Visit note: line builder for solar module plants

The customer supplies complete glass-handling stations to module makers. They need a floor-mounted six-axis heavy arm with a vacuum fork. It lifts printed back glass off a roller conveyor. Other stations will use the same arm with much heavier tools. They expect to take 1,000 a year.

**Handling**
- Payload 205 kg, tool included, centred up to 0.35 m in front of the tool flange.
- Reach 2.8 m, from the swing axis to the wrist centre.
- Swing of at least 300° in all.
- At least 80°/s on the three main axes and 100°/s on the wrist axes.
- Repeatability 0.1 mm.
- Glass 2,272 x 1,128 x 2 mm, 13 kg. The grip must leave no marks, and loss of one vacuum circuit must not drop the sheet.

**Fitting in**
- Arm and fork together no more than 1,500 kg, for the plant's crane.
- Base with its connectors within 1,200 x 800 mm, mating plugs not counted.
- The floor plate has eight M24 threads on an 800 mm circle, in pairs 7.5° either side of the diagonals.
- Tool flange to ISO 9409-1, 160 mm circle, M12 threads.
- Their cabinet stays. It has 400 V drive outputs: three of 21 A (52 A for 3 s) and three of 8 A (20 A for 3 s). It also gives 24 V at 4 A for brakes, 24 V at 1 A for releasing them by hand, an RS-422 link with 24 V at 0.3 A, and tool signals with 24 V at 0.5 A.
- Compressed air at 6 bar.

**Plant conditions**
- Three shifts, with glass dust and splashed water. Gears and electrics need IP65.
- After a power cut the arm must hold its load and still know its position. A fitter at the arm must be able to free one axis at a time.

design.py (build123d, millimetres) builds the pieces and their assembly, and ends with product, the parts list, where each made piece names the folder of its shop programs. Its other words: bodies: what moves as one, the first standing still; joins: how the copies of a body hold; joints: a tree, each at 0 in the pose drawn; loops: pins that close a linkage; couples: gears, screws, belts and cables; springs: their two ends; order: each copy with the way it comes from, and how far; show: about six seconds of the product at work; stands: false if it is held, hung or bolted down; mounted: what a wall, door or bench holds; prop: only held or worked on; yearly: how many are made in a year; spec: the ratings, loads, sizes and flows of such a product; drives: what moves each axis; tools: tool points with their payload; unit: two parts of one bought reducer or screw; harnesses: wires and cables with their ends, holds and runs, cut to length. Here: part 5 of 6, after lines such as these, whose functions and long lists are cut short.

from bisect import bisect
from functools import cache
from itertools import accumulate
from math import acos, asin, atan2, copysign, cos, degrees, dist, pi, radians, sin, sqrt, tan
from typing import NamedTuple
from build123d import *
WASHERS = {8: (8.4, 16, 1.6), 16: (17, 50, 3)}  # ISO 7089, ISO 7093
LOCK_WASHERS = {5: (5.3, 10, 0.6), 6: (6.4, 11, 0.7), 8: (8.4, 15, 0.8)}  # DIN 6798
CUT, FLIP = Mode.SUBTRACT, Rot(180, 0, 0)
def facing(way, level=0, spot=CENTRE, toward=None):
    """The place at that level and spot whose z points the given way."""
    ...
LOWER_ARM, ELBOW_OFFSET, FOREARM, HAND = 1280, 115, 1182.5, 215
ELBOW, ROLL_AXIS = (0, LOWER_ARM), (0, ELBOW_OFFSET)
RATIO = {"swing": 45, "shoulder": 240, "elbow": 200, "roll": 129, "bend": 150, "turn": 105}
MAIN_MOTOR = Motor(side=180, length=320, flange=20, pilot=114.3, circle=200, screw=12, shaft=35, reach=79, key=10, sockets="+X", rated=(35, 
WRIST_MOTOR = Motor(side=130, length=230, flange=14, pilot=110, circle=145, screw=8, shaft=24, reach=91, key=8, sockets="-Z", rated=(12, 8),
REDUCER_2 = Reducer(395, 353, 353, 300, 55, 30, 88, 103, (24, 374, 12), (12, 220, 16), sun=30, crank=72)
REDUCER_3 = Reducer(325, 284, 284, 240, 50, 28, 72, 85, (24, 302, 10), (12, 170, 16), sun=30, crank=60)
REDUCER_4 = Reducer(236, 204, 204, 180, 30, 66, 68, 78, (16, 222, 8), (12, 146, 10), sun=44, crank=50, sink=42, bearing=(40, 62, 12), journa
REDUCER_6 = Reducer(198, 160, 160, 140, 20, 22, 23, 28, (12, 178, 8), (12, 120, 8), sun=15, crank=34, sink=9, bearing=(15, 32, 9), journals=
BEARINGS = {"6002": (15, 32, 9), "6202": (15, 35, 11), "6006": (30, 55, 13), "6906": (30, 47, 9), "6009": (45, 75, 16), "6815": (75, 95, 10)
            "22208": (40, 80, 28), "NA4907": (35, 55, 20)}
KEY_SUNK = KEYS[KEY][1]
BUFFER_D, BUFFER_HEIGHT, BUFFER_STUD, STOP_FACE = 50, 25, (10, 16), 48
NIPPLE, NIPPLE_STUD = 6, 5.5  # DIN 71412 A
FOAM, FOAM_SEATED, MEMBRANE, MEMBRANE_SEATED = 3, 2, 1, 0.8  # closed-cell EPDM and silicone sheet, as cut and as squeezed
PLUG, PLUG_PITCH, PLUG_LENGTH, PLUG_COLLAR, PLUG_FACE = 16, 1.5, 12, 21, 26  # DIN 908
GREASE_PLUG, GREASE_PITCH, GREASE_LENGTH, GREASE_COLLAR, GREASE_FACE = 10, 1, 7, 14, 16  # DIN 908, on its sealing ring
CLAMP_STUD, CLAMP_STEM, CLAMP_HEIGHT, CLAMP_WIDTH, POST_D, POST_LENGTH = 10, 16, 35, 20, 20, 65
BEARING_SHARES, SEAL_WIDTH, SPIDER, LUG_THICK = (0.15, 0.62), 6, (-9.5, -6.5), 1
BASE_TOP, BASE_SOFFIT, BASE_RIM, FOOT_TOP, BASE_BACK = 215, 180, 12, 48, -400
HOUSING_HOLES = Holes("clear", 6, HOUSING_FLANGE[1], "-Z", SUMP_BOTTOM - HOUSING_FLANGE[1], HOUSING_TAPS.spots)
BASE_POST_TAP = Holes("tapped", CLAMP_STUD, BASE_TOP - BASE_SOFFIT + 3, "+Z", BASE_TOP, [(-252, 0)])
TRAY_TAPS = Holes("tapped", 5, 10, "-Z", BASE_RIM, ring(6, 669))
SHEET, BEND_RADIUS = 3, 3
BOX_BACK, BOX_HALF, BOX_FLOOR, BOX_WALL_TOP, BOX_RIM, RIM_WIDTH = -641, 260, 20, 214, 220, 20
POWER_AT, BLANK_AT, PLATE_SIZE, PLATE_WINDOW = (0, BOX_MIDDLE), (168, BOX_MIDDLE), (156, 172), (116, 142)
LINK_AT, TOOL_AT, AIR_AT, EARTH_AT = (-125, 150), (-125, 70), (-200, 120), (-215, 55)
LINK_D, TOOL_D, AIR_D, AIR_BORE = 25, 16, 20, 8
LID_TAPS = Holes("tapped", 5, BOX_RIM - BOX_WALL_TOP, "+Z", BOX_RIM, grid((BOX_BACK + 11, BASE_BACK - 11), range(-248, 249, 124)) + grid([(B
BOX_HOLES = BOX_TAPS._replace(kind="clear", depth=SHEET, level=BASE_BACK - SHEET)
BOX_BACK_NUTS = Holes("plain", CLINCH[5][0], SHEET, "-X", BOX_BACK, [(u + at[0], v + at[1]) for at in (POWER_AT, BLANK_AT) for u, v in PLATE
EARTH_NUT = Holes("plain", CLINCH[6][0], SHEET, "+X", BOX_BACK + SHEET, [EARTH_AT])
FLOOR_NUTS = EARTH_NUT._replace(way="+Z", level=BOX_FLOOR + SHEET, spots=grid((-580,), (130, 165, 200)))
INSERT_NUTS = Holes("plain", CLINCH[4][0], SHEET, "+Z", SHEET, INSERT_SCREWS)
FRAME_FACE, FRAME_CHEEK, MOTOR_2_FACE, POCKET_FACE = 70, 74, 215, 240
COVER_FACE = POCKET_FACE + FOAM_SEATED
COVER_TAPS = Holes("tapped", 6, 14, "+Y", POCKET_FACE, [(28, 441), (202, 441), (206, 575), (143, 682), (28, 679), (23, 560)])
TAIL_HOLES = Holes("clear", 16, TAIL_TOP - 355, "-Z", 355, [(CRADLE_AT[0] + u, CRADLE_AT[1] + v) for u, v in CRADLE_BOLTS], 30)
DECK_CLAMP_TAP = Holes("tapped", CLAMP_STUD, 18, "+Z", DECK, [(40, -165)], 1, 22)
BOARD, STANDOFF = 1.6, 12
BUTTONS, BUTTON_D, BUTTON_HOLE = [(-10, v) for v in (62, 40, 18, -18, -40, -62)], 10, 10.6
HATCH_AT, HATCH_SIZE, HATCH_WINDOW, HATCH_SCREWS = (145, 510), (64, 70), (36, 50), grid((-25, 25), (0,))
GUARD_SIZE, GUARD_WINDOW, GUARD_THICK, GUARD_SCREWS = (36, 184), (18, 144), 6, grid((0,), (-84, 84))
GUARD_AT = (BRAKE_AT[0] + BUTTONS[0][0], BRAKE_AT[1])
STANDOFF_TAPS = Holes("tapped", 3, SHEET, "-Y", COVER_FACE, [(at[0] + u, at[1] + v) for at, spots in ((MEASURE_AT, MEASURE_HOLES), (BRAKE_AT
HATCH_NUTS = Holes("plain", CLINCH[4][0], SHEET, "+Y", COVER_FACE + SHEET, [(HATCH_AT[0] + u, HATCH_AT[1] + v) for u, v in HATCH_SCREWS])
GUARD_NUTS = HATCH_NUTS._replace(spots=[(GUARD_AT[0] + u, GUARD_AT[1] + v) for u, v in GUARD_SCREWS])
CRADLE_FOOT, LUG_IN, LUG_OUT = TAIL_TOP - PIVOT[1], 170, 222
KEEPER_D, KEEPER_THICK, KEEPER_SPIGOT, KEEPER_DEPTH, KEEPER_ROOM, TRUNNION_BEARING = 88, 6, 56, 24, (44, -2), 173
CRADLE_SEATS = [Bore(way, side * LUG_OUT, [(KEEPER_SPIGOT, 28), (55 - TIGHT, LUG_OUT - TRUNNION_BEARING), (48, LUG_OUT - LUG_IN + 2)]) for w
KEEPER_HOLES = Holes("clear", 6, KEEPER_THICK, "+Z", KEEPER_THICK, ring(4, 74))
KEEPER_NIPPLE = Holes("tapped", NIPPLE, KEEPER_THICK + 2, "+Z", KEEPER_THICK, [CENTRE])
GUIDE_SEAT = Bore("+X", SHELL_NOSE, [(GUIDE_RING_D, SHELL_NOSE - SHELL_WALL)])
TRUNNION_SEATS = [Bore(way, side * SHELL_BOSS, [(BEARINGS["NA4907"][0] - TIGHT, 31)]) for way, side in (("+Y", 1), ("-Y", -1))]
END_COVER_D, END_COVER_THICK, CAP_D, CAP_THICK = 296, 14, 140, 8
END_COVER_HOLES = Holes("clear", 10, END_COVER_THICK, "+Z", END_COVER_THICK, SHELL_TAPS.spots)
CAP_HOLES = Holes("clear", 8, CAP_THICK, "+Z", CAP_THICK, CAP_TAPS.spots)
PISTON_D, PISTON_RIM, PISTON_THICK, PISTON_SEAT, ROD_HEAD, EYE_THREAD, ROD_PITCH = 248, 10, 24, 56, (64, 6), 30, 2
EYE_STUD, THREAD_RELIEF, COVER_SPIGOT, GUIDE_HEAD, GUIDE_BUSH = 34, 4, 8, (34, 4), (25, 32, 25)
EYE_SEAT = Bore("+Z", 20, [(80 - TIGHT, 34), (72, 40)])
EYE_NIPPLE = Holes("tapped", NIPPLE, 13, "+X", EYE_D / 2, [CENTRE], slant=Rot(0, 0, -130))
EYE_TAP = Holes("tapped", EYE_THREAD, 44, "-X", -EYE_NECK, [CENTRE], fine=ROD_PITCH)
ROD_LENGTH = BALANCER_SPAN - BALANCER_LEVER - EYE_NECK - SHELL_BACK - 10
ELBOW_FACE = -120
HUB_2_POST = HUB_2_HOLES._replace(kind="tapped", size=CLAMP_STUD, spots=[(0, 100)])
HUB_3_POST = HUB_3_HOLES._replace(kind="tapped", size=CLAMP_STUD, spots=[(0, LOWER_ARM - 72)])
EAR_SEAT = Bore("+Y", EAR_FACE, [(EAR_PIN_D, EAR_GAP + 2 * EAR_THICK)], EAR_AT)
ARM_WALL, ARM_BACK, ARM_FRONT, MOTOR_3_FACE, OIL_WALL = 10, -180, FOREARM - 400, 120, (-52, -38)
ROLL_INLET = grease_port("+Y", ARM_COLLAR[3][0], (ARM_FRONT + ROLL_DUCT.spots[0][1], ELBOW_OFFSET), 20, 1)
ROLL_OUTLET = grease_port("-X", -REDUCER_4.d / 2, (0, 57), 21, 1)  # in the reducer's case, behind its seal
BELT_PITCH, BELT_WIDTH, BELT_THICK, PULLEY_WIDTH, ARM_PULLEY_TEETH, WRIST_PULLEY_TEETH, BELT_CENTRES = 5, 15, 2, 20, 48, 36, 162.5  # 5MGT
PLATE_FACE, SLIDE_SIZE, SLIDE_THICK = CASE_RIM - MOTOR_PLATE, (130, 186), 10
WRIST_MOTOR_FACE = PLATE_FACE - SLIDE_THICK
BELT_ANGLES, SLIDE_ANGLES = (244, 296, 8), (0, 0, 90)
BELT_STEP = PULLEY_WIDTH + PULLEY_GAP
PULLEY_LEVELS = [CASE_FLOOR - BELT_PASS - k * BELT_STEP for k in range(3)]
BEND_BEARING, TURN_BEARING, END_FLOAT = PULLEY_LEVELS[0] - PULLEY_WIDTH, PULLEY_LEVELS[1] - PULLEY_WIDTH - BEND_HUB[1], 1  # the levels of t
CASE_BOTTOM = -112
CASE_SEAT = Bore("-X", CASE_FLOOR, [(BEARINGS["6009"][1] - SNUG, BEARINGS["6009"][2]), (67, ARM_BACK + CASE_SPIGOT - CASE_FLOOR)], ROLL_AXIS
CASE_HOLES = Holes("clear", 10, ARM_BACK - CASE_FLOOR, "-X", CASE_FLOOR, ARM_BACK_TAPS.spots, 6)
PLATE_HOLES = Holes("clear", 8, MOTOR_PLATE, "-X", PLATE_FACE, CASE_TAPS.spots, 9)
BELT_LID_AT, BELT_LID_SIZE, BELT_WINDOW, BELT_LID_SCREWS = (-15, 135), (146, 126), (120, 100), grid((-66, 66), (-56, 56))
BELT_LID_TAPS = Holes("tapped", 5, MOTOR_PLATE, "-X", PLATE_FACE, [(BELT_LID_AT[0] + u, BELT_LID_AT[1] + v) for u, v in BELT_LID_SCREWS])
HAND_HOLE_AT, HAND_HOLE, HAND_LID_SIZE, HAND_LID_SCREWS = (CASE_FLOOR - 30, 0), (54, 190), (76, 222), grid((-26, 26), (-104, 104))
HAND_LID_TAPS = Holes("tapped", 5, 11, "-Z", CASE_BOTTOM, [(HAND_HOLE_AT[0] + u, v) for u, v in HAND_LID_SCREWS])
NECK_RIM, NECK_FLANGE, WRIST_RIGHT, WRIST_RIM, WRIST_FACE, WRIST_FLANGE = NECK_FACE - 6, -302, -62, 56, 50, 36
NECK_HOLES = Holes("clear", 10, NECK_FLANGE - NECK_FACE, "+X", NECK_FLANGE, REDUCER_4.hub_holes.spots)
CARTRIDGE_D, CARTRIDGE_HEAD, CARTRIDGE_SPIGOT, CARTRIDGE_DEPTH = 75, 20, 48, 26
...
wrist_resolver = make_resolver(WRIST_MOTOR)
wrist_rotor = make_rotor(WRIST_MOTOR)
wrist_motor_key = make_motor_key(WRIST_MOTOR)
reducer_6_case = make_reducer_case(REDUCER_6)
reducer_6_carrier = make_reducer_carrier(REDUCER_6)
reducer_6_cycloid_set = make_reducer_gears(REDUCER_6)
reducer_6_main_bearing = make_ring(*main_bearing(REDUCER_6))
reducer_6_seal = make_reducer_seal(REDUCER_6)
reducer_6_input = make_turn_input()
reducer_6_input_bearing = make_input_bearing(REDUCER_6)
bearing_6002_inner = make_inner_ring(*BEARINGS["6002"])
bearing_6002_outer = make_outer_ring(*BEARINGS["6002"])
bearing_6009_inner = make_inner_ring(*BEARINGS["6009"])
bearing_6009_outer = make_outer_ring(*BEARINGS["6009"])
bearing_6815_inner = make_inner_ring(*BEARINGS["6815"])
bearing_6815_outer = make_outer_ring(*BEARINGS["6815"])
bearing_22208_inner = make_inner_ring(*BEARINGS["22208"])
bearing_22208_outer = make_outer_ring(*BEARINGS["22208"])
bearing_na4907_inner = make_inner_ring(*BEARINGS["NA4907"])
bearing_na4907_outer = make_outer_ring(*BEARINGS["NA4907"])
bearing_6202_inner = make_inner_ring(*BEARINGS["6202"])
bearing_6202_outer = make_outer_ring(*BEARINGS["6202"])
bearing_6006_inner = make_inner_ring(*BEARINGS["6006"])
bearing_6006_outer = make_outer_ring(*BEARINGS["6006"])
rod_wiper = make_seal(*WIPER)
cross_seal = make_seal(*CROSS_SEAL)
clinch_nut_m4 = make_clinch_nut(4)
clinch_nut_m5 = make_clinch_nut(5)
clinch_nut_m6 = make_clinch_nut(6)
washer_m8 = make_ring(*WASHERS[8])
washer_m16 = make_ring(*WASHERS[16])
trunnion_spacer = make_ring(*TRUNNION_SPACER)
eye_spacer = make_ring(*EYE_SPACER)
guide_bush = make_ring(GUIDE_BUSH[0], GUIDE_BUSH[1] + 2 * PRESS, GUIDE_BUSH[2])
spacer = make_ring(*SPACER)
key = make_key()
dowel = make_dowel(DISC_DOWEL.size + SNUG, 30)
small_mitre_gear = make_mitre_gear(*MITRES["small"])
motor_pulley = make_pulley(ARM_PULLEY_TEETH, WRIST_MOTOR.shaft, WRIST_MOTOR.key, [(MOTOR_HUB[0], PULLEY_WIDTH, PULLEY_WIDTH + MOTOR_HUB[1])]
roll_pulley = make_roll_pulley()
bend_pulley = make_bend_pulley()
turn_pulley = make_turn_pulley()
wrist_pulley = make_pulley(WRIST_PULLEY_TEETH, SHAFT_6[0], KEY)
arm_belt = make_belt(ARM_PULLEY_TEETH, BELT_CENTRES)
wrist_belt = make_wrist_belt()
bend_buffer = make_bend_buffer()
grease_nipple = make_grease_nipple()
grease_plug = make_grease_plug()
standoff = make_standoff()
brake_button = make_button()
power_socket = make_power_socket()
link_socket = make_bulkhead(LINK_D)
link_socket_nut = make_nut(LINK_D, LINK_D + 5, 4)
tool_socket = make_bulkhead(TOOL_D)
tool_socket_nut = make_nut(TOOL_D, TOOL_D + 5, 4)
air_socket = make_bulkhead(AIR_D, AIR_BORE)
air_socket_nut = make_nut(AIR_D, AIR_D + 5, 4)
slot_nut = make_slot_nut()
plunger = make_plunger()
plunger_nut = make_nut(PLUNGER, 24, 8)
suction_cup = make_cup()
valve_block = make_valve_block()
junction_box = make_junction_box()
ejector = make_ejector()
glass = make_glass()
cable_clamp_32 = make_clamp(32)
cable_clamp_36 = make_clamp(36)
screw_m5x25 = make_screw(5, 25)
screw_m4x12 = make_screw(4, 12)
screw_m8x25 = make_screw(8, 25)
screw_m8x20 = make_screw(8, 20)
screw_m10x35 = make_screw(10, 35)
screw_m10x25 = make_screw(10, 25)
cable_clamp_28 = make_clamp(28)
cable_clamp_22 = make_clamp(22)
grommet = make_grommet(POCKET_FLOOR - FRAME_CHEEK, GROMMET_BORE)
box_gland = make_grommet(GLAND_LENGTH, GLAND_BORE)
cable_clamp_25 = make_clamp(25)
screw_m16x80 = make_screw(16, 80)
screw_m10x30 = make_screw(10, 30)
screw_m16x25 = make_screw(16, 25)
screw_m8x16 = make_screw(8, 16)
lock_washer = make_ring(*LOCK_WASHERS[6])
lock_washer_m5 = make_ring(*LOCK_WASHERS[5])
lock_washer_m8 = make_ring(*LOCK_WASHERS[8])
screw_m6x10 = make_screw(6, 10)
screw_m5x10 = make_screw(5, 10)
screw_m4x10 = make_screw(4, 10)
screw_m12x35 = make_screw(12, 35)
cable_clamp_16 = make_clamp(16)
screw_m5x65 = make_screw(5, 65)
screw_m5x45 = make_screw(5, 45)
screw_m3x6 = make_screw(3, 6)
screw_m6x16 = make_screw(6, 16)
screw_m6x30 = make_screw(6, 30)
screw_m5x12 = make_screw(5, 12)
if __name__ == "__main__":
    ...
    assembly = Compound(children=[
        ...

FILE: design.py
        WRIST_APEX * Pos(0, 0, CROSS_PULLEY - SPACER[2]) * spacer,  # Spacer-2
        *[WRIST_APEX * Pos(SHAFT_6[0] / 2 - KEY_SUNK, 0, z) * key for z in (CROSS_SHAFT[0] + KEY_INSET, CROSS_SHAFT[1] - KEY_INSET)],  # Key
        WRIST_APEX * small_mitre_gear,  # Small mitre gear-2
        *[WRIST_APEX * Pos(0, 0, -WRIST_RIGHT) * seat * screw_m5x25 for seat in CARTRIDGE_HOLES.seats],  # Screw M5x25
        TILT * LEG_SEAT.floor * bearing_6815_inner,  # Bearing 6815 inner-1
        TILT * LEG_SEAT.floor * bearing_6815_outer,  # Bearing 6815 outer-1
        WRIST_APEX * Pos(0, 0, CROSS_PULLEY + PULLEY_WIDTH) * FLIP * wrist_pulley,  # Wrist pulley-1
        HEAD_APEX * Pos(0, 0, -WRIST_RIGHT) * cartridge,  # Cartridge-2
        HEAD_APEX * Pos(0, 0, CROSS_SEAL_FLOOR - WRIST_RIGHT) * FLIP * cross_seal,  # Cross seal-2
        HEAD_APEX * Pos(0, 0, -WRIST_RIGHT - CARTRIDGE_DEPTH) * bearing_6002_inner,  # Bearing 6002 inner-3
        HEAD_APEX * Pos(0, 0, -WRIST_RIGHT - CARTRIDGE_DEPTH) * bearing_6002_outer,  # Bearing 6002 outer-3
        HEAD_APEX * Pos(0, 0, CARTRIDGE_HEAD - WRIST_RIGHT - BEARINGS["6002"][2]) * bearing_6002_inner,  # Bearing 6002 inner-4
        HEAD_APEX * Pos(0, 0, CARTRIDGE_HEAD - WRIST_RIGHT - BEARINGS["6002"][2]) * bearing_6002_outer,  # Bearing 6002 outer-4
        HEAD_APEX * Pos(0, 0, CROSS_SHAFT[0]) * cross_shaft,  # Cross shaft-2
        HEAD_APEX * Pos(0, 0, MITRES["small"][5]) * spacer,  # Spacer-3
        HEAD_APEX * Pos(0, 0, CROSS_PULLEY - SPACER[2]) * spacer,  # Spacer-4
        *[HEAD_APEX * Pos(SHAFT_6[0] / 2 - KEY_SUNK, 0, z) * key for z in (CROSS_SHAFT[0] + KEY_INSET, CROSS_SHAFT[1] - KEY_INSET)],  # Key
        HEAD_APEX * small_mitre_gear,  # Small mitre gear-3
        *[HEAD_APEX * Pos(0, 0, -WRIST_RIGHT) * seat * screw_m5x25 for seat in CARTRIDGE_HOLES.seats],  # Screw M5x25
        TILT * facing("-Y", -CROSS_PULLEY) * wrist_belt,  # Wrist belt-1
        HEAD_APEX * Pos(0, 0, CROSS_PULLEY) * wrist_pulley,  # Wrist pulley-2
        IDLER * idler_eccentric,  # Idler eccentric-1
        *[IDLER * Pos(0, 0, level) * bearing_6002_inner for level in IDLER_LEVELS],  # Bearing 6002 inner
        *[IDLER * Pos(0, 0, level) * bearing_6002_outer for level in IDLER_LEVELS],  # Bearing 6002 outer
        IDLER * ECCENTRIC_HOLE.seats[0] * screw_m6x30,  # Screw M6x30-1
        TILT * LEG_SEAT.mouth * belt_cover,  # Belt cover-1
        *[TILT * LEG_SEAT.mouth * seat * screw_m4x12 for seat in BELT_COVER_HOLES.seats],  # Screw M4x12
        GEARBOX_6 * reducer_6_case,  # Reducer 6 case-1
        *[GEARBOX_6 * Pos(0, 0, REDUCER_6.level(share)) * reducer_6_main_bearing for share in BEARING_SHARES],  # Reducer 6 main bearing
        GEARBOX_6 * Pos(0, 0, REDUCER_6.front - SEAL_WIDTH) * reducer_6_seal,  # Reducer 6 seal-1
        CARRIER_6 * reducer_6_carrier,  # Reducer 6 carrier-1
        CARRIER_6 * reducer_6_cycloid_set,  # Reducer 6 cycloid set-1
        *[CARRIER_6 * Pos(0, 0, level) * reducer_6_input_bearing for level in REDUCER_6.journals],  # Reducer 6 input bearing
        TILT * facing("+X", HEAD_FACE, toward="-Y") * reducer_6_input,  # Reducer 6 input-1
        TILT * facing("+X", HEAD_SHAFT[0], toward="-Y") * small_mitre_gear,  # Small mitre gear-4
        *[GEARBOX_6 * seat * screw_m8x25 for seat in REDUCER_6.case_holes.seats],  # Screw M8x25
        DISC * turning_disc,  # Turning disc-1
        *[DISC * seat * screw_m8x20 for seat in DISC_HOLES.seats],  # Screw M8x20
        *[WRIST * seat * screw_m10x35 for seat in NECK_HOLES.seats],  # Screw M10x35
        UPPER * ROLL_INLET.seats[0] * grease_plug,  # Grease plug-1
        GEARBOX_4 * ROLL_OUTLET.seats[0] * grease_plug,  # Grease plug-2
        GEARBOX_5 * facing("-Z") * DRUM_PORT.seats[0] * grease_plug,  # Grease plug-3
        *[TILT * port.seats[0] * grease_plug for port in HEAD_PORTS],  # Grease plug
        *[WRIST * stop.mouths[0] * Pos(0, 0, -stop.depth) * bend_buffer for stop in BEND_STOPS],  # Bend buffer
        UPPER * belt_case,  # Belt case-1
        *[UPPER * seat * screw_m10x25 for seat in CASE_HOLES.seats],  # Screw M10x25
        UPPER * CASE_SEAT.floor * bearing_6009_inner,  # Bearing 6009 inner-1
        UPPER * CASE_SEAT.floor * bearing_6009_outer,  # Bearing 6009 outer-1
        ROLL_LINE * Pos(SHAFT_4[0] / 2 - KEY_SUNK, 0, SHAFT_4[2] + KEY_INSET) * key,  # Key-8
        ROLL_LINE * Pos(0, 0, PULLEY_LEVELS[0] - PULLEY_WIDTH - FOREARM) * roll_pulley,  # Roll pulley-1
        ROLL_LINE * Pos(0, 0, BEND_BEARING - FOREARM) * bearing_6006_inner,  # Bearing 6006 inner-1
        ROLL_LINE * Pos(0, 0, BEND_BEARING - FOREARM) * bearing_6006_outer,  # Bearing 6006 outer-1
        UPPER * facing("+X", PULLEY_LEVELS[0] - PULLEY_WIDTH, ROLL_AXIS) * Rot(0, 0, BELT_ANGLES[0]) * arm_belt,  # Arm belt-1
        BEND_LINE * Pos(SHAFT_5[0] / 2 - KEY_SUNK, 0, SHAFT_5[2] + KEY_INSET) * key,  # Key-9
        BEND_LINE * Pos(0, 0, PULLEY_LEVELS[1] - PULLEY_WIDTH - FOREARM) * bend_pulley,  # Bend pulley-1
        UPPER * facing("+X", PULLEY_LEVELS[1] - PULLEY_WIDTH, ROLL_AXIS) * Rot(0, 0, BELT_ANGLES[1]) * arm_belt,  # Arm belt-2
        BEND_LINE * Pos(0, 0, TURN_BEARING - FOREARM) * bearing_6202_inner,  # Bearing 6202 inner-1
        BEND_LINE * Pos(0, 0, TURN_BEARING - FOREARM) * bearing_6202_outer,  # Bearing 6202 outer-1
        TURN_LINE * Pos(SHAFT_6[0] / 2 - KEY_SUNK, 0, SHAFT_6[2] + KEY_INSET) * key,  # Key-10
        TURN_LINE * Pos(0, 0, PULLEY_LEVELS[2] - PULLEY_WIDTH - FOREARM) * turn_pulley,  # Turn pulley-1
        UPPER * facing("+X", PULLEY_LEVELS[2] - PULLEY_WIDTH, ROLL_AXIS) * Rot(0, 0, BELT_ANGLES[2]) * arm_belt,  # Arm belt-3
        UPPER * motor_plate,  # Motor plate-1
        *[UPPER * seat * screw_m8x20 for seat in PLATE_HOLES.seats],  # Screw M8x20
        MOTOR_4 * wrist_motor,  # Wrist motor-1
        MOTOR_4 * wrist_stator,  # Wrist stator-1
        MOTOR_4 * wrist_brake,  # Wrist brake-1
        MOTOR_4 * wrist_resolver,  # Wrist resolver-1
        MOTOR_4 * wrist_motor_key,  # Wrist motor key-1
        MOTOR_4 * wrist_rotor,  # Wrist rotor-1
        MOTOR_4 * Pos(0, 0, PULLEY_LEVELS[0] - WRIST_MOTOR_FACE) * FLIP * motor_pulley,  # Motor pulley-1
        *[MOTOR_4 * seat * ON_WASHER * screw_m8x25 for seat in motor_holes(WRIST_MOTOR).seats],  # Screw M8x25
        MOTOR_5 * wrist_motor,  # Wrist motor-2
        MOTOR_5 * wrist_stator,  # Wrist stator-2
        MOTOR_5 * wrist_brake,  # Wrist brake-2
        MOTOR_5 * wrist_resolver,  # Wrist resolver-2
        MOTOR_5 * wrist_motor_key,  # Wrist motor key-2
        MOTOR_5 * wrist_rotor,  # Wrist rotor-2
        MOTOR_5 * Pos(0, 0, PULLEY_LEVELS[1] - WRIST_MOTOR_FACE) * FLIP * motor_pulley,  # Motor pulley-2
        *[MOTOR_5 * seat * ON_WASHER * screw_m8x25 for seat in motor_holes(WRIST_MOTOR).seats],  # Screw M8x25
        MOTOR_6 * wrist_motor,  # Wrist motor-3
        MOTOR_6 * wrist_stator,  # Wrist stator-3
        MOTOR_6 * wrist_brake,  # Wrist brake-3
        MOTOR_6 * wrist_resolver,  # Wrist resolver-3
        MOTOR_6 * wrist_motor_key,  # Wrist motor key-3
        MOTOR_6 * wrist_rotor,  # Wrist rotor-3
        MOTOR_6 * Pos(0, 0, PULLEY_LEVELS[2] - WRIST_MOTOR_FACE) * FLIP * motor_pulley,  # Motor pulley-3
        *[MOTOR_6 * seat * ON_WASHER * screw_m8x25 for seat in motor_holes(WRIST_MOTOR).seats],  # Screw M8x25
        *[place * motor_slide for place in SLIDES],  # Motor slide
        *[place * seat * washer_m8 for place in (MOTOR_4, MOTOR_5, MOTOR_6) for seat in motor_holes(WRIST_MOTOR).seats],  # Washer M8
        *[seat * washer_m8 for seat in SLIDE_SEATS],  # Washer M8
        UPPER * facing("-X", PLATE_FACE, BELT_LID_AT) * belt_lid,  # Belt lid-1
        UPPER * facing("-Z", CASE_BOTTOM, HAND_HOLE_AT) * hand_lid,  # Hand lid-1
        *[place * Pos(0, 0, WRIST_MOTOR.collar + k * BELT_STEP) * pulley_spacer for place, k in ((MOTOR_4, 0), (MOTOR_4, 1), (MOTOR_5, 0))],  # Pulley spacer
        CLAMPS["arm"] * cable_clamp_32,  # Cable clamp 32-3
        CLAMPS["hose"] * cable_clamp_28,  # Cable clamp 28-1
        CLAMPS["flank"] * cable_clamp_28,  # Cable clamp 28-2
        CLAMPS["crown"] * cable_clamp_22,  # Cable clamp 22-1

        CLAMPS["case"] * cable_clamp_22,  # Cable clamp 22-2
        GROMMET * grommet,  # Grommet-1
        POSTS[4] * clamp_post,  # Clamp post-5
        CLAMPS["deck"] * cable_clamp_36,  # Cable clamp 36-2
        CLAMPS["cheek"] * cable_clamp_25,  # Cable clamp 25-1
        CLAMPS["pocket"] * cable_clamp_25,  # Cable clamp 25-2
        CRADLE * cradle,  # Cradle-1
        *[FRAME * seat * screw_m16x80 for seat in TAIL_HOLES.seats],  # Screw M16x80
        BALANCER * balancer_shell,  # Balancer shell-1
        BALANCER * GUIDE_SEAT.mouth * guide_ring,  # Guide ring-1
        BALANCER * GUIDE_SEAT.mouth * FLIP * rod_wiper,  # Rod wiper-1
        BALANCER * facing("+X", SPRING_SEAT) * outer_spring,  # Outer spring-1
        BALANCER * facing("+X", SPRING_SEAT) * inner_spring,  # Inner spring-1
        BALANCER * facing("+X", SPRING_SEAT) * core_spring,  # Core spring-1
        BALANCER * facing("+X", ROD_BACK) * piston_rod,  # Piston rod-1
        BALANCER * facing("+X", ROD_BACK) * guide_bush,  # Guide bush-1
        BALANCER * facing("+X", ROD_BACK) * piston,  # Piston-1
        END_COVER * end_cover,  # End cover-1
        END_COVER * Pos(0, 0, END_COVER_THICK) * guide_bar,  # Guide bar-1
        END_COVER * Pos(0, 0, END_COVER_THICK) * end_cap,  # End cap-1
        *[END_COVER * Pos(0, 0, END_COVER_THICK) * seat * screw_m8x20 for seat in CAP_HOLES.seats],  # Screw M8x20
        *[END_COVER * seat * screw_m10x30 for seat in END_COVER_HOLES.seats],  # Screw M10x30
        EYE * rod_eye,  # Rod eye-1
        EYE * EYE_SEAT.floor * bearing_22208_inner,  # Bearing 22208 inner-1
        EYE * EYE_SEAT.floor * bearing_22208_outer,  # Bearing 22208 outer-1
        EYE * Pos(0, 0, BEARINGS["22208"][2] / 2) * eye_spacer,  # Eye spacer-1
        EYE * FLIP * Pos(0, 0, BEARINGS["22208"][2] / 2) * eye_spacer,  # Eye spacer-2
        BALANCER * TRUNNION_SEATS[0].mouth * trunnion_spacer,  # Trunnion spacer-1
        CRADLE * CRADLE_SEATS[0].mouth * Pos(0, 0, TRUNNION_BEARING - LUG_OUT) * bearing_na4907_inner,  # Bearing NA4907 inner-1
        CRADLE * CRADLE_SEATS[0].mouth * Pos(0, 0, TRUNNION_BEARING - LUG_OUT) * bearing_na4907_outer,  # Bearing NA4907 outer-1
        BALANCER * TRUNNION_SEATS[0].mouth * Pos(0, 0, TRUNNION_LENGTH) * trunnion_pin,  # Trunnion pin-1
        BALANCER * TRUNNION_SEATS[1].mouth * trunnion_spacer,  # Trunnion spacer-2
        CRADLE * CRADLE_SEATS[1].mouth * Pos(0, 0, TRUNNION_BEARING - LUG_OUT) * bearing_na4907_inner,  # Bearing NA4907 inner-2
        CRADLE * CRADLE_SEATS[1].mouth * Pos(0, 0, TRUNNION_BEARING - LUG_OUT) * bearing_na4907_outer,  # Bearing NA4907 outer-2
        BALANCER * TRUNNION_SEATS[1].mouth * Pos(0, 0, TRUNNION_LENGTH) * trunnion_pin,  # Trunnion pin-2
        *[CRADLE * seat.mouth * trunnion_keeper for seat in CRADLE_SEATS],  # Trunnion keeper
        *[CRADLE * seat.mouth * hole * screw_m6x16 for seat in CRADLE_SEATS for hole in KEEPER_HOLES.seats],  # Screw M6x16
        *[CRADLE * seat.mouth * KEEPER_NIPPLE.seats[0] * grease_nipple for seat in CRADLE_SEATS],  # Grease nipple
        EYE * EYE_NIPPLE.seats[0] * grease_nipple,  # Grease nipple-3
        LOWER * EAR_SEAT.mouth * ear_pin,  # Ear pin-1
        LOWER * EAR_SEAT.mouth * EAR_PIN_TAP.seats[0] * washer_m16,  # Washer M16-1
        *[LOWER * EAR_SEAT.mouth * seat * Pos(0, 0, WASHERS[16][2]) * screw_m16x25 for seat in EAR_PIN_TAP.seats],  # Screw M16x25
        BASE * connector_box,  # Connector box-1
        *[BASE * facing("-Y", y) * box_side for y in (SHEET - BOX_HALF, BOX_HALF)],  # Box side
        BASE * box_rim,  # Box rim-1
        GLAND * box_gland,  # Box gland-1
        *[BASE * seat * BEHIND * clinch_nut_m5 for seat in BOX_BACK_NUTS.seats],  # Clinch nut M5
        *[BASE * seat * BEHIND * clinch_nut_m6 for seat in EARTH_NUT.seats + FLOOR_NUTS.seats],  # Clinch nut M6
        *[BASE * seat * lock_washer_m8 for seat in BOX_HOLES.seats],  # Lock washer M8
        *[BASE * seat * Pos(0, 0, LOCK_WASHERS[8][2]) * screw_m8x16 for seat in BOX_HOLES.seats],  # Screw M8x16
        BASE * facing("-X", BOX_BACK, LINK_AT) * link_socket,  # Link socket-1
        BASE * facing("+X", BOX_BACK + SHEET, LINK_AT) * link_socket_nut,  # Link socket nut-1
        BASE * facing("-X", BOX_BACK, TOOL_AT) * tool_socket,  # Tool socket-1
        BASE * facing("+X", BOX_BACK + SHEET, TOOL_AT) * tool_socket_nut,  # Tool socket nut-1
        BASE * facing("-X", BOX_BACK, AIR_AT) * air_socket,  # Air socket-1
        BASE * facing("+X", BOX_BACK + SHEET, AIR_AT) * air_socket_nut,  # Air socket nut-1
        *[place * lock_washer for place in EARTHS.values()],  # Lock washer
        *[place * Pos(0, 0, LOCK_WASHERS[6][2] + LUG_THICK) * screw_m6x10 for place in EARTHS.values()],  # Screw M6x10
        *[BASE * facing("-X", BOX_BACK, spot) * SQUEEZED * plate_gasket for spot in (POWER_AT, BLANK_AT)],  # Plate gasket
        POWER_PLATE * connector_plate,  # Connector plate-1
        *[POWER_PLATE * seat * BEHIND * clinch_nut_m4 for seat in INSERT_NUTS.seats],  # Clinch nut M4
        BASE * facing("-X", BOX_BACK, BLANK_AT) * ON_FOAM * blank_plate,  # Blank plate-1
        *[BASE * seat * ON_FOAM * Pos(0, 0, SHEET) * screw_m5x10 for seat in BOX_BACK_NUTS.seats],  # Screw M5x10
        POWER_PLATE * Pos(0, 0, SHEET) * power_socket,  # Power socket-1
        *[POWER_PLATE * Pos(0, 0, 5) * seat * screw_m4x10 for seat in INSERT_NUTS.seats],  # Screw M4x10
        DISC * DISC_DOWEL.seats[0] * Pos(0, 0, -15) * dowel,  # Dowel-1
        TOOL * adapter_foot,  # Adapter foot-1
        TOOL * Pos(0, 0, TINE_BACK) * adapter_back,  # Adapter back-1
        *[TOOL * facing("-Y", side * GUSSET_AT + PLATE / 2) * gusset for side in (-1, 1)],  # Gusset
        TOOL * facing("+X") * centring_plug,  # Centring plug-1
        *[TOOL * seat * screw_m12x35 for seat in FOOT_HOLES.seats],  # Screw M12x35
        TOOL * cross_beam,  # Cross beam-1
        *[TOOL * seat * screw_m10x25 for seat in BACK_HOLES.seats],  # Screw M10x25
        TOOL * facing("+X", 0, (TINES[0], TINE_BACK - TINE / 2)) * tine,  # Tine-1
        *[TOOL * Pos(x, TINES[0], SLOT_LIP) * slot_nut for x in (*ROOT_STATIONS, *CUP_STATIONS)],  # Slot nut
        TOOL * Pos(0, TINES[0]) * root_plate,  # Root plate-1
        *[TOOL * Pos(0, TINES[0]) * seat * screw_m8x20 for seat in ROOT_TINE_HOLES.seats],  # Screw M8x20
        TOOL * facing("+X", 0, (TINES[1], TINE_BACK - TINE / 2)) * tine,  # Tine-2
        *[TOOL * Pos(x, TINES[1], SLOT_LIP) * slot_nut for x in (*ROOT_STATIONS, *CUP_STATIONS)],  # Slot nut
        TOOL * Pos(0, TINES[1]) * root_plate,  # Root plate-2
        *[TOOL * Pos(0, TINES[1]) * seat * screw_m8x20 for seat in ROOT_TINE_HOLES.seats],  # Screw M8x20
        TOOL * facing("+X", 0, (TINES[2], TINE_BACK - TINE / 2)) * tine,  # Tine-3
        *[TOOL * Pos(x, TINES[2], SLOT_LIP) * slot_nut for x in (*ROOT_STATIONS, *CUP_STATIONS)],  # Slot nut
        TOOL * Pos(0, TINES[2]) * root_plate,  # Root plate-3
        *[TOOL * Pos(0, TINES[2]) * seat * screw_m8x20 for seat in ROOT_TINE_HOLES.seats],  # Screw M8x20
        TOOL * facing("+X", 0, (TINES[3], TINE_BACK - TINE / 2)) * tine,  # Tine-4
        *[TOOL * Pos(x, TINES[3], SLOT_LIP) * slot_nut for x in (*ROOT_STATIONS, *CUP_STATIONS)],  # Slot nut
        TOOL * Pos(0, TINES[3]) * root_plate,  # Root plate-4
        *[TOOL * Pos(0, TINES[3]) * seat * screw_m8x20 for seat in ROOT_TINE_HOLES.seats],  # Screw M8x20
        TOOL * facing("+X", 0, (TINES[4], TINE_BACK - TINE / 2)) * tine,  # Tine-5
        *[TOOL * Pos(x, TINES[4], SLOT_LIP) * slot_nut for x in (*ROOT_STATIONS, *CUP_STATIONS)],  # Slot nut
        TOOL * Pos(0, TINES[4]) * root_plate,  # Root plate-5
        *[TOOL * Pos(0, TINES[4]) * seat * screw_m8x20 for seat in ROOT_TINE_HOLES.seats],  # Screw M8x20
        *[TOOL * Pos(0, y) * seat * screw_m8x25 for y in TINES for seat in ROOT_HOLES.seats],  # Screw M8x25
        *[place * cup_bracket for place in CUPS],  # Cup bracket
        *[place * BRACKET_HOLE.seats[0] * screw_m8x16 for place in CUPS],  # Screw M8x16
        *[place * Pos(0, CUP_OFFSET) * plunger for place in CUPS],  # Plunger
        *[place * Pos(0, CUP_OFFSET, TINE_BACK - 8) * plunger_nut for place in CUPS],  # Plunger nut
        *[place * PLUNGER_HOLE.seats[0] * plunger_nut for place in CUPS],  # Plunger nut
        *[place * Pos(0, CUP_OFFSET, CUP_NECK) * suction_cup for place in CUPS],  # Suction cup
        CLAMPS["fork"] * cable_clamp_28,  # Cable clamp 28-3
        CLAMPS["root 2"] * cable_clamp_22,  # Cable clamp 22-3
        CLAMPS["root 3"] * cable_clamp_22,  # Cable clamp 22-4
        CLAMPS["root 4"] * cable_clamp_16,  # Cable clamp 16-1
        CLAMPS["root 5"] * cable_clamp_16,  # Cable clamp 16-2
        VALVE * valve_block,  # Valve block-1
        *[place * ejector for place in EJECTOR_PLACES],  # Ejector
        *[VALVE * seat * screw_m5x65 for seat in VALVE_HOLES.seats],  # Screw M5x65
        *[place * seat * screw_m5x45 for place in EJECTOR_PLACES for seat in EJECTOR_HOLES.seats],  # Screw M5x45
        JUNCTION * junction_box,  # Junction box-1
        *[JUNCTION * seat * screw_m5x45 for seat in JUNCTION_HOLES.seats],  # Screw M5x45
        FRAME * pocket_cover,  # Pocket cover-1
        FRAME * facing("-Y", COVER_FACE) * SQUEEZED * pocket_gasket,  # Pocket gasket-1
        *[FRAME * seat * BEHIND * clinch_nut_m4 for seat in HATCH_NUTS.seats + GUARD_NUTS.seats],  # Clinch nut M4
        *[FRAME * seat * standoff for seat in STANDOFF_TAPS.seats],  # Standoff
        MEASURE_BOARD * measurement_board,  # Measurement board-1
        BRAKE_BOARD * brake_board,  # Brake board-1
        *[BRAKE_BOARD * facing("-Z", 0, spot) * brake_button for spot in BUTTONS],  # Brake button
        *[FRAME * seat * Pos(0, 0, STANDOFF + BOARD) * screw_m3x6 for seat in STANDOFF_TAPS.seats],  # Screw M3x6
        FRAME * facing("+Y", COVER_FACE + SHEET, HATCH_AT) * SQUEEZED * hatch_gasket,  # Hatch gasket-1
        FRAME * facing("+Y", COVER_FACE + SHEET, HATCH_AT) * ON_FOAM * hatch,  # Hatch-1
        FRAME * facing("+Y", COVER_FACE + SHEET, GUARD_AT) * button_membrane,  # Button membrane-1
        FRAME * facing("+Y", COVER_FACE + SHEET + MEMBRANE_SEATED, GUARD_AT) * button_guard,  # Button guard-1
        *[FRAME * seat * ON_FOAM * Pos(0, 0, SHEET) * screw_m4x10 for seat in HATCH_NUTS.seats],  # Screw M4x10
        *[FRAME * seat * Pos(0, 0, MEMBRANE_SEATED + GUARD_THICK) * screw_m4x12 for seat in GUARD_NUTS.seats],  # Screw M4x12
        *[FRAME * seat * ON_FOAM * Pos(0, 0, SHEET) * screw_m6x16 for seat in COVER_TAPS.seats],  # Screw M6x16
        BASE * Pos(0, 0, BOX_RIM) * SQUEEZED * lid_gasket,  # Lid gasket-1
        BASE * Pos(0, 0, BOX_RIM) * ON_FOAM * box_lid,  # Box lid-1
        *[BASE * seat * ON_FOAM * Pos(0, 0, SHEET) * lock_washer_m5 for seat in LID_TAPS.seats],  # Lock washer M5
        *[BASE * seat * ON_FOAM * Pos(0, 0, SHEET + LOCK_WASHERS[5][2]) * screw_m5x12 for seat in LID_TAPS.seats],  # Screw M5x12
        *[seat * ON_WASHER * screw_m8x25 for seat in SLIDE_SEATS],  # Screw M8x25
        *[UPPER * seat * Pos(0, 0, SHEET) * screw_m5x10 for seat in BELT_LID_TAPS.seats],  # Screw M5x10
        BASE * Pos(0, 0, BASE_RIM - SHEET) * cable_tray,  # Cable tray-1
        *[BASE * seat * Pos(0, 0, SHEET) * lock_washer_m5 for seat in TRAY_TAPS.seats],  # Lock washer M5
        *[BASE * seat * Pos(0, 0, SHEET + LOCK_WASHERS[5][2]) * screw_m5x12 for seat in TRAY_TAPS.seats],  # Screw M5x12
        *[UPPER * seat * Pos(0, 0, SHEET) * screw_m5x12 for seat in HAND_LID_TAPS.seats],  # Screw M5x12
        *[BASE * seat * screw_m6x16 for seat in HOUSING_HOLES.seats],  # Screw M6x16
        TOOL * Pos(*GLASS_AT, GLASS_FACE) * glass,  # Glass-1
    ])

ORANGE, BLACK, WHITE = "#f2560f paint", "#232427 paint", "#dcdcd8 paint"
RATINGS = "{} N m at {} A without end, {} N m at {} A for 3 s"
MAIN_SERVO = f"AC servo motor 400 V, 180 frame, {RATINGS.format(*MAIN_MOTOR.rated, *MAIN_MOTOR.peak)}, 3600 rpm, with 24 V brake, resolver, PTC, shaft seal and O-ring"
WRIST_SERVO = f"AC servo motor 400 V, 130 frame, {RATINGS.format(*WRIST_MOTOR.rated, *WRIST_MOTOR.peak)}, 4000 rpm, with 24 V brake, resolver and PTC"
TILTING = {"swing": 34000, "shoulder": 15000, "elbow": 11000, "roll": 5000, "bend": 2700, "turn": 1600}  # N m
GEARBOXES = {axis: f"cycloidal reducer {ratio}:1 for the {axis} axis, with seals and with main bearings for {TILTING[axis]} N m of tilt" for axis, ratio in RATIO.items()}
THRUST_SET = "needle thrust bearing AXK1528 with two race washers AS1528, 15x28x4"

product = {
    "name": "Six-axis heavy arm with a vacuum fork",
    "yearly": 1000,
    "pieces": {
        "Frame": {"folder": "frame", "material": "ductile iron", "finish": ORANGE, "threads": tapped(DECK_CLAMP_TAP)},
        "Lower arm": {"folder": "lower_arm", "material": "ductile iron", "finish": ORANGE, "threads": tapped(HUB_2_POST, HUB_3_POST)},
        "Upper arm": {"folder": "upper_arm", "material": "ductile iron", "finish": ORANGE},
        "Wrist housing": {"folder": "wrist_housing", "material": "ductile iron", "finish": ORANGE},
        "Tilt housing": {"folder": "tilt_housing", "material": "ductile iron", "finish": ORANGE},
        "Base": {"folder": "base", "material": "ductile iron", "finish": BLACK, "threads": tapped(BASE_POST_TAP)},
        "Cradle": {"folder": "cradle", "material": "ductile iron", "finish": BLACK},
        "Balancer shell": {"folder": "balancer_shell", "material": "ductile iron", "finish": BLACK},
        "Belt case": {"folder": "belt_case", "material": "aluminium A356", "finish": ORANGE},
        "Motor plate": {"folder": "motor_plate", "material": "aluminium 6061-T6", "finish": ORANGE},
        "Belt cover": {"folder": "belt_cover", "material": "aluminium 6061-T6", "finish": ORANGE},
        "Drum cover": {"folder": "drum_cover", "material": "aluminium 6061-T6", "finish": ORANGE},
        "Connector box": {"folder": "connector_box", "material": "mild steel S235", "finish": BLACK},
        "Box lid": {"folder": "box_lid", "material": "aluminium 6061-T6", "finish": BLACK},
        "Cable tray": {"folder": "cable_tray", "material": "aluminium 6061-T6", "finish": BLACK},
        "Button guard": {"folder": "button_guard", "material": "mild steel S235", "finish": BLACK},
        "End cover": {"folder": "end_cover", "material": "aluminium 6061-T6", "finish": BLACK},
        "End cap": {"folder": "end_cap", "material": "aluminium 6061-T6", "finish": BLACK},
        "Connector plate": {"folder": "connector_plate", "material": "mild steel S235", "finish": "zinc steel"},
        "Blank plate": {"folder": "blank_plate", "material": "mild steel S235", "finish": "zinc steel"},
        "Pocket cover": {"folder": "pocket_cover", "material": "mild steel S235", "finish": ORANGE},
        "Hatch": {"folder": "hatch", "material": "mild steel S235", "finish": ORANGE},
        "Stop pin": {"folder": "stop_pin", "material": "alloy steel 42CrMo4", "finish": "zinc steel"},
        "Box side": {"folder": "box_side", "material": "mild steel S235", "finish": BLACK},
        "Box rim": {"folder": "box_rim", "material": "mild steel S235", "finish": BLACK},
        "Lid gasket": {"folder": "lid_gasket", "material": "foam", "finish": "black rubber"},
        "Plate gasket": {"folder": "plate_gasket", "material": "foam", "finish": "black rubber"},
        "Pocket gasket": {"folder": "pocket_gasket", "material": "foam", "finish": "black rubber"},
        "Hatch gasket": {"folder": "hatch_gasket", "material": "foam", "finish": "black rubber"},
        "Button membrane": {"folder": "button_membrane", "material": "silicone", "finish": "grey rubber"},
        "Motor slide": {"folder": "motor_slide", "material": "mild steel S235", "finish": "zinc steel"},
        "Belt lid": {"folder": "belt_lid", "material": "aluminium 6061-T6", "finish": ORANGE},
        "Hand lid": {"folder": "hand_lid", "material": "aluminium 6061-T6", "finish": ORANGE},
        "Pulley spacer": {"folder": "pulley_spacer", "material": "mild steel S235", "finish": "blackened steel"},
        "Seal housing": {"folder": "seal_housing", "material": "aluminium 6061-T6", "finish": "aluminium"},
        "Idler eccentric": {"folder": "idler_eccentric", "material": "steel C45", "finish": "steel"},
        "Trunnion keeper": {"folder": "trunnion_keeper", "material": "mild steel S235", "finish": BLACK},
        "Tube liner": {"folder": "tube_liner", "material": "acetal (POM)", "finish": "black plastic"},
        "Shaft steady": {"folder": "shaft_steady", "material": "acetal (POM)", "finish": "black plastic"},
        "Sump cover": {"folder": "sump_cover", "material": "aluminium 6061-T6", "finish": "aluminium"},
        "Roll cover": {"folder": "roll_cover", "material": "aluminium 6061-T6", "finish": "aluminium"},
        "Cable tube": {"folder": "cable_tube", "material": "steel C45", "finish": "steel"},
        "Neck sleeve": {"folder": "neck_sleeve", "material": "mild steel S235", "finish": "steel"},
        "Clamp post": {"folder": "clamp_post", "material": "free-cutting steel 11SMnPb30", "finish": "zinc steel", "threads": [thread(True, CLAMP_STUD, -14, -3), *tapped(POST_TAP)]},
        "Swing wheel": {"folder": "swing_wheel", "material": "case-hardening steel 16MnCr5", "finish": "steel"},
        "Swing pinion": {"folder": "swing_pinion", "material": "case-hardening steel 16MnCr5", "finish": "steel"},
        "Guide bar": {"folder": "guide_bar", "material": "steel C45", "finish": "steel"},
        "Ear pin": {"folder": "ear_pin", "material": "steel C45", "finish": "steel"},
        "Trunnion pin": {"folder": "trunnion_pin", "material": "steel C45", "finish": "steel"},
        "Centring plug": {"folder": "centring_plug", "material": "steel C45", "finish": "steel"},
        "Cartridge": {"folder": "cartridge", "material": "steel C45", "finish": "steel"},
        "Roll shaft": {"folder": "roll_shaft", "material": "steel C45", "finish": "steel"},
        "Bend shaft": {"folder": "bend_shaft", "material": "steel C45", "finish": "steel"},
        "Turn shaft": {"folder": "turn_shaft", "material": "steel C45", "finish": "steel"},
        "Cross shaft": {"folder": "cross_shaft", "material": "steel C45", "finish": "steel"},
        "Piston": {"folder": "piston", "material": "mild steel S235", "finish": "steel"},
        "Piston rod": {"folder": "piston_rod", "material": "steel C45", "finish": "chrome", "threads": [thread(True, EYE_THREAD, ROD_LENGTH + THREAD_RELIEF, ROD_LENGTH + EYE_STUD, ROD_PITCH)]},
        "Rod eye": {"folder": "rod_eye", "material": "ductile iron", "finish": BLACK, "threads": tapped(EYE_TAP)},
        "Guide ring": {"folder": "guide_ring", "material": "phosphor bronze", "finish": "bronze"},
        "Outer spring": {"folder": "outer_spring", "material": "spring steel", "finish": "blackened steel"},
        "Inner spring": {"folder": "inner_spring", "material": "spring steel", "finish": "blackened steel"},
        "Core spring": {"folder": "core_spring", "material": "spring steel", "finish": "blackened steel"},
        "Turning disc": {"folder": "turning_disc", "material": "alloy steel 42CrMo4", "finish": "blackened steel"},
        "Measurement board": {"folder": "measurement_board", "material": "FR4", "finish": "green plastic"},
        "Brake board": {"folder": "brake_board", "material": "FR4", "finish": "green plastic"},
        "Adapter foot": {"folder": "adapter_foot", "material": "mild steel S235", "finish": WHITE},
        "Adapter back": {"folder": "adapter_back", "material": "mild steel S235", "finish": WHITE},
        "Gusset": {"folder": "gusset", "material": "mild steel S235", "finish": WHITE},
        "Cross beam": {"folder": "cross_beam", "material": "aluminium 6063-T6", "finish": WHITE},
        "Root plate": {"folder": "root_plate", "material": "aluminium 6061-T6", "finish": WHITE},
        "Cup bracket": {"folder": "cup_bracket", "material": "aluminium 6061-T6", "finish": "aluminium"},
        "Tine": {"folder": "tine", "material": "aluminium 6063-T6", "finish": "aluminium"},
        "Main motor": {"bought": MAIN_SERVO, "finish": BLACK, "material": "aluminium", "grams": 6500},
        "Main stator": {"bought": MAIN_SERVO, "finish": "copper", "material": "copper", "grams": 9500},
        "Main brake": {"bought": MAIN_SERVO, "finish": "zinc steel", "material": "steel", "grams": 3200},
        "Main resolver": {"bought": MAIN_SERVO, "finish": "brass", "material": "steel", "grams": 300},
        "Main rotor": {"bought": MAIN_SERVO, "finish": "steel", "material": "steel", "grams": 5500},
        "Main motor key": {"bought": MAIN_SERVO, "finish": "steel", "material": "steel", "grams": 38},
        "Wrist motor": {"bought": WRIST_SERVO, "finish": BLACK, "material": "aluminium", "grams": 2600},
        "Wrist stator": {"bought": WRIST_SERVO, "finish": "copper", "material": "copper", "grams": 3900},
        "Wrist brake": {"bought": WRIST_SERVO, "finish": "zinc steel", "material": "steel", "grams": 1300},
        "Wrist resolver": {"bought": WRIST_SERVO, "finish": "brass", "material": "steel", "grams": 200},
        "Wrist rotor": {"bought": WRIST_SERVO, "finish": "steel", "material": "steel", "grams": 2000},
        "Wrist motor key": {"bought": WRIST_SERVO, "finish": "steel", "material": "steel", "grams": 26},
        "Main motor O-ring": {"bought": MAIN_SERVO, "finish": "black rubber", "material": "rubber FKM", "grams": 2},
        "Wheel key": {"bought": GEARBOXES["swing"], "finish": "steel", "material": "steel", "grams": 20},
        "Reducer 1 case": {"bought": GEARBOXES["swing"], "finish": "blackened steel", "material": "steel", "grams": 41000},
        "Reducer 1 carrier": {"bought": GEARBOXES["swing"], "finish": "steel", "material": "steel", "grams": 68000},
        "Reducer 1 cycloid set": {"bought": GEARBOXES["swing"], "finish": "blackened steel", "material": "steel", "grams": 23000},
        "Reducer 1 main bearing": {"bought": GEARBOXES["swing"], "finish": "chrome", "material": "steel", "grams": 2000},
        "Reducer 1 seal": {"bought": GEARBOXES["swing"], "finish": "black rubber", "material": "rubber FKM", "grams": 200},
        "Reducer 1 input": {"bought": GEARBOXES["swing"], "finish": "steel", "material": "steel", "grams": 6000},
        "Reducer 2 case": {"bought": GEARBOXES["shoulder"], "finish": "blackened steel", "material": "steel", "grams": 36000},
        "Reducer 2 carrier": {"bought": GEARBOXES["shoulder"], "finish": "steel", "material": "steel", "grams": 58000, "threads": tapped(REDUCER_2.hub_holes)},
        "Reducer 2 cycloid set": {"bought": GEARBOXES["shoulder"], "finish": "blackened steel", "material": "steel", "grams": 19000},
        "Reducer 2 main bearing": {"bought": GEARBOXES["shoulder"], "finish": "chrome", "material": "steel", "grams": 2200},
        "Reducer 2 seal": {"bought": GEARBOXES["shoulder"], "finish": "black rubber", "material": "rubber FKM", "grams": 200},
        "Reducer 2 input": {"bought": GEARBOXES["shoulder"], "finish": "steel", "material": "steel", "grams": 900, "threads": tapped(input_screw(MOTOR_2_FACE - FRAME_FACE))},
        "Reducer 3 case": {"bought": GEARBOXES["elbow"], "finish": ORANGE, "material": "steel", "grams": 21000},
        "Reducer 3 carrier": {"bought": GEARBOXES["elbow"], "finish": "steel", "material": "steel", "grams": 32000, "threads": tapped(REDUCER_3.hub_holes)},
        "Reducer 3 cycloid set": {"bought": GEARBOXES["elbow"], "finish": "blackened steel", "material": "steel", "grams": 10000},
        "Reducer 3 main bearing": {"bought": GEARBOXES["elbow"], "finish": "chrome", "material": "steel", "grams": 1300},
        "Reducer 3 seal": {"bought": GEARBOXES["elbow"], "finish": "black rubber", "material": "rubber FKM", "grams": 130},
        "Reducer 3 input": {"bought": GEARBOXES["elbow"], "finish": "steel", "material": "steel", "grams": 1700, "threads": tapped(input_screw(MOTOR_3_FACE - ELBOW_FACE))},
        "Reducer 4 case": {"bought": GEARBOXES["roll"], "finish": ORANGE, "material": "steel", "grams": 8100, "threads": tapped(ROLL_OUTLET)},
        "Reducer 4 carrier": {"bought": GEARBOXES["roll"], "finish": "steel", "material": "steel", "grams": 13600, "threads": tapped(REDUCER_4.hub_holes)},
        "Reducer 4 cycloid set": {"bought": GEARBOXES["roll"], "finish": "blackened steel", "material": "steel", "grams": 4550},
        "Reducer 4 main bearing": {"bought": GEARBOXES["roll"], "finish": "chrome", "material": "steel", "grams": 420},
        "Reducer 4 seal": {"bought": GEARBOXES["roll"], "finish": "black rubber", "material": "rubber FKM", "grams": 40},
        "Reducer 4 input": {"bought": GEARBOXES["roll"], "finish": "steel", "material": "steel", "grams": 500},
        "Reducer 5 case": {"bought": GEARBOXES["bend"], "finish": ORANGE, "material": "steel", "grams": 3800},
        "Reducer 5 carrier": {"bought": GEARBOXES["bend"], "finish": "steel", "material": "steel", "grams": 8000},
        "Reducer 5 cycloid set": {"bought": GEARBOXES["bend"], "finish": "blackened steel", "material": "steel", "grams": 2500},
        "Reducer 5 main bearing": {"bought": GEARBOXES["bend"], "finish": "chrome", "material": "steel", "grams": 240},
        "Reducer 5 seal": {"bought": GEARBOXES["bend"], "finish": "black rubber", "material": "rubber FKM", "grams": 40},
        "Reducer 5 input": {"bought": GEARBOXES["bend"], "finish": "steel", "material": "steel", "grams": 950},
        "Reducer 6 case": {"bought": GEARBOXES["turn"], "finish": ORANGE, "material": "steel", "grams": 2500},
        "Reducer 6 carrier": {"bought": GEARBOXES["turn"], "finish": "steel", "material": "steel", "grams": 3900, "threads": tapped(REDUCER_6.hub_holes)},
        "Reducer 6 cycloid set": {"bought": GEARBOXES["turn"], "finish": "blackened steel", "material": "steel", "grams": 1300},
        "Reducer 6 main bearing": {"bought": GEARBOXES["turn"], "finish": "chrome", "material": "steel", "grams": 130},
        "Reducer 6 seal": {"bought": GEARBOXES["turn"], "finish": "black rubber", "material": "rubber FKM", "grams": 30},
        "Reducer 6 input": {"bought": GEARBOXES["turn"], "finish": "steel", "material": "steel", "grams": 100},
        "Reducer 1 input bearing": {"bought": GEARBOXES["swing"], "finish": "chrome", "material": "steel", "grams": 850},

        "Reducer 4 input bearing": {"bought": GEARBOXES["roll"], "finish": "chrome", "material": "steel", "grams": 110},
        "Reducer 5 input bearing": {"bought": GEARBOXES["bend"], "finish": "chrome", "material": "steel", "grams": 110},
        "Reducer 6 input bearing": {"bought": GEARBOXES["turn"], "finish": "chrome", "material": "steel", "grams": 30},
        "Reducer 1 O-ring": {"bought": GEARBOXES["swing"], "finish": "black rubber", "material": "rubber FKM", "grams": 18},
        "Reducer 2 O-ring": {"bought": GEARBOXES["shoulder"], "finish": "black rubber", "material": "rubber FKM", "grams": 14},
        "Reducer 3 O-ring": {"bought": GEARBOXES["elbow"], "finish": "black rubber", "material": "rubber FKM", "grams": 12},
        "Bearing 6002 inner": {"bought": "ball bearing 6002-2RS 15x32x9", "finish": "steel", "material": "steel", "grams": 9},
        "Bearing 6002 outer": {"bought": "ball bearing 6002-2RS 15x32x9", "finish": "steel", "material": "steel", "grams": 21},
        "Bearing 6906 inner": {"bought": "ball bearing 6906-2RS 30x47x9", "finish": "steel", "material": "steel", "grams": 14},
        "Bearing 6906 outer": {"bought": "ball bearing 6906-2RS 30x47x9", "finish": "steel", "material": "steel", "grams": 31},
        "Bearing 6009 inner": {"bought": "ball bearing 6009-2RS C3 45x75x16", "finish": "steel", "material": "steel", "grams": 75},
        "Bearing 6009 outer": {"bought": "ball bearing 6009-2RS C3 45x75x16", "finish": "steel", "material": "steel", "grams": 170},
        "Bearing 6815 inner": {"bought": "ball bearing 6815-2RS 75x95x10", "finish": "steel", "material": "steel", "grams": 45},
        "Bearing 6815 outer": {"bought": "ball bearing 6815-2RS 75x95x10", "finish": "steel", "material": "steel", "grams": 105},
        "Bearing 6822 inner": {"bought": "ball bearing 6822-2Z 110x140x16", "finish": "steel", "material": "steel", "grams": 160},
        "Bearing 6822 outer": {"bought": "ball bearing 6822-2Z 110x140x16", "finish": "steel", "material": "steel", "grams": 340},
        "Bearing 22208 inner": {"bought": "sealed spherical roller bearing 22208-2RS 40x80x28, with grease groove", "finish": "steel", "material": "steel", "grams": 170},
        "Bearing 22208 outer": {"bought": "sealed spherical roller bearing 22208-2RS 40x80x28, with grease groove", "finish": "steel", "material": "steel", "grams": 400},
        "Bearing NA4907 inner": {"bought": "needle roller bearing NA4907-RS 35x55x20, sealed on one side", "finish": "steel", "material": "steel", "grams": 51},
        "Bearing NA4907 outer": {"bought": "needle roller bearing NA4907-RS 35x55x20, sealed on one side", "finish": "steel", "material": "steel", "grams": 119},
        "Bearing 6202 inner": {"bought": "ball bearing 6202-2RS 15x35x11", "finish": "steel", "material": "steel", "grams": 14},
        "Bearing 6202 outer": {"bought": "ball bearing 6202-2RS 15x35x11", "finish": "steel", "material": "steel", "grams": 31},
        "Bearing 6006 inner": {"bought": "ball bearing 6006-2RS 30x55x13, creep-proof, with two O-rings in its outer ring", "finish": "steel", "material": "steel", "grams": 36},
        "Bearing 6006 outer": {"bought": "ball bearing 6006-2RS 30x55x13, creep-proof, with two O-rings in its outer ring", "finish": "steel", "material": "steel", "grams": 80},
        "Needle bush 15": {"bought": "drawn cup needle bearing HK1512 15x21x12", "finish": "steel", "material": "steel", "grams": 11},
        "Tube seal": {"bought": "radial shaft seal DIN 3760 110x130x12 FKM", "finish": "black rubber", "material": "rubber FKM", "grams": 65},
        "Input seal": {"bought": "radial shaft seal DIN 3760 40x62x7 FKM", "finish": "black rubber", "material": "rubber FKM", "grams": 20},
        "Roll seal": {"bought": "radial shaft seal DIN 3760 58x72x8 FKM", "finish": "black rubber", "material": "rubber FKM", "grams": 20},
        "Cross seal": {"bought": "radial shaft seal DIN 3760 15x26x7 FKM", "finish": "black rubber", "material": "rubber FKM", "grams": 5},
        "Rod wiper": {"bought": "metal-cased wiper ring 55x70x7", "finish": "black rubber", "material": "rubber NBR", "grams": 20},
        "Sealing cap": {"bought": "rubber-coated end cap 30x8", "finish": "black rubber", "material": "rubber NBR", "grams": 9},
        "Clinch nut M4": {"bought": "CLINCH M4"},
        "Clinch nut M5": {"bought": "CLINCH M5"},
        "Clinch nut M6": {"bought": "CLINCH M6"},
        "Washer M8": {"bought": "ISO7089 M8"},
        "Washer M16": {"bought": "large washer ISO 7093 17x50x3", "finish": "zinc steel", "material": "steel", "grams": 41},
        "Set screw M6x8": {"bought": "ISO4026 M6x8"},
        "Trunnion spacer": {"bought": "spacer ring 35x41x7", "finish": "steel", "material": "steel", "grams": 19},
        "Set screw M8x20": {"bought": "ISO4026 M8x20"},
        "Eye spacer": {"bought": "spacer ring 40x50x10.5, ground to the gap between the ears", "finish": "steel", "material": "steel", "grams": 57},
        "Mitre shim": {"bought": "spacer ring 30x35x2", "finish": "steel", "material": "steel", "grams": 4},
        "Guide bush": {"bought": "sintered bronze bush 25x32x25", "finish": "bronze", "material": "bronze", "grams": 55},
        "Thrust bearing": {"bought": THRUST_SET, "finish": "steel", "material": "steel", "grams": 4},
        "Thrust washer": {"bought": THRUST_SET, "finish": "steel", "material": "steel", "grams": 3},
        "Spacer": {"bought": "spacer ring 15x20x4", "finish": "steel", "material": "steel", "grams": 4},
        "Key": {"bought": "parallel key DIN 6885 A 5x5x14", "finish": "steel", "material": "steel", "grams": 3},
        "Dowel": {"bought": "ISO2338 12x30"},
        "Long mitre gear": {"bought": "hardened mitre gear, module 2, 32 teeth, bore 30, long hub", "finish": "steel", "material": "steel", "grams": 345},
        "Large mitre gear": {"bought": "hardened mitre gear, module 2, 32 teeth, bore 30", "finish": "steel", "material": "steel", "grams": 260},
        "Small mitre gear": {"bought": "case-hardened and ground mitre gear, module 2, 22 teeth, bore 15", "finish": "steel", "material": "steel", "grams": 85},
        "Motor pulley": {"bought": "timing pulley 5MGT with one flange and two puller holes, 48 teeth, bore 24, with hub", "finish": "steel", "material": "steel", "grams": 680},
        "Roll pulley": {"bought": "timing pulley 5MGT with one flange and two puller holes, 48 teeth, bores 45 and 55", "finish": "steel", "material": "steel", "grams": 530},
        "Bend pulley": {"bought": "timing pulley 5MGT with one flange and two puller holes, 48 teeth, bores 30 and 35", "finish": "steel", "material": "steel", "grams": 610},
        "Turn pulley": {"bought": "timing pulley 5MGT with one flange and two puller holes, 48 teeth, bore 15, recessed", "finish": "steel", "material": "steel", "grams": 550},
        "Wrist pulley": {"bought": "timing pulley 5MGT with one flange and two puller holes, 36 teeth, bore 15", "finish": "steel", "material": "steel", "grams": 330},
        "Arm belt": {"bought": "high-torque timing belt GT3 565-5MGT-15", "finish": "black rubber", "material": "rubber CR", "grams": 35},
        "Wrist belt": {"bought": "high-torque timing belt GT3 405-5MGT-15", "finish": "black rubber", "material": "rubber CR", "grams": 25},
        "Damper": {"bought": "hollow polyurethane buffer 61x44x105", "finish": "#b8400e plastic", "material": "TPU", "grams": 170},
        "Buffer": {"bought": "polyurethane stop buffer 50x25, 92 Shore A, on a steel plate with M10 stud", "finish": "#b8400e plastic", "material": "TPU", "grams": 95, "threads": [thread(True, BUFFER_STUD[0], 0, -BUFFER_STUD[1])]},
        "Bend buffer": {"bought": "polyurethane buffer pad 30x12, 92 Shore A", "finish": "#b8400e plastic", "material": "TPU", "grams": 10},
        "Grease nipple": {"bought": "grease nipple DIN 71412 A M6", "finish": "zinc steel", "material": "steel", "grams": 3, "threads": [thread(True, NIPPLE, 0, -NIPPLE_STUD)]},
        "Drain union": {"bought": "straight union M16x1.5 with sealing ring, for 10 mm oil hose", "finish": "nickel", "material": "brass", "grams": 50, "threads": [thread(True, PLUG, 0, -PLUG_LENGTH, PLUG_PITCH)]},
        "Drain cock": {"bought": "bulkhead oil drain valve M16x1.5 with cap, for 10 mm oil hose", "finish": "nickel", "material": "brass", "grams": 95, "threads": [thread(True, PLUG, 0, -PLUG_LENGTH, PLUG_PITCH)]},
        "Oil plug": {"bought": "screw plug DIN 908 M16x1.5 with sealing ring", "finish": "zinc steel", "material": "steel", "grams": 28, "threads": [thread(True, PLUG, 0, -PLUG_LENGTH, PLUG_PITCH)]},
        "Grease plug": {"bought": "screw plug DIN 908 M10x1 with sealing ring", "finish": "zinc steel", "material": "steel", "grams": 8, "threads": [thread(True, GREASE_PLUG, 0, -GREASE_LENGTH, GREASE_PITCH)]},
        "Standoff": {"bought": "hexagon standoff M3x12, male and female", "finish": "brass", "material": "brass", "grams": 2, "threads": [thread(True, 3, 0, -SHEET), thread(False, 3, STANDOFF, STANDOFF - 8)]},
        "Brake button": {"bought": "sealed tactile switch 12x12 with cap, 24 V 50 mA, pins on 12.5x5", "finish": "black plastic", "material": "PA6", "grams": 3},
        "Power socket": {"bought": "sealed heavy-duty bulkhead connector 24 B, 500 V: frame with leading earth contacts, three modules of 4 x 40 A, two of 8 x 16 A, one blank", "finish": "grey paint", "material": "aluminium", "grams": 380},
        "Link socket": {"bought": "M23 panel socket, 8 pins, M25x1.5", "finish": "nickel", "material": "brass", "grams": 50, "threads": [thread(True, LINK_D, 0, -14, PLUG_PITCH)]},
        "Link socket nut": {"bought": "lock nut M25x1.5", "finish": "nickel", "material": "brass", "grams": 8, "threads": [thread(False, LINK_D, 0, 4, PLUG_PITCH)]},
        "Tool socket": {"bought": "M12 panel socket, 8 pins, M16x1.5", "finish": "nickel", "material": "brass", "grams": 50, "threads": [thread(True, TOOL_D, 0, -14, PLUG_PITCH)]},
        "Tool socket nut": {"bought": "lock nut M16x1.5", "finish": "nickel", "material": "brass", "grams": 8, "threads": [thread(False, TOOL_D, 0, 4, PLUG_PITCH)]},
        "Air socket": {"bought": "bulkhead push-in union for 10 mm hose, M20x1.5", "finish": "nickel", "material": "brass", "grams": 50, "threads": [thread(True, AIR_D, 0, -14, PLUG_PITCH)]},
        "Air socket nut": {"bought": "lock nut M20x1.5", "finish": "nickel", "material": "brass", "grams": 8, "threads": [thread(False, AIR_D, 0, 4, PLUG_PITCH)]},
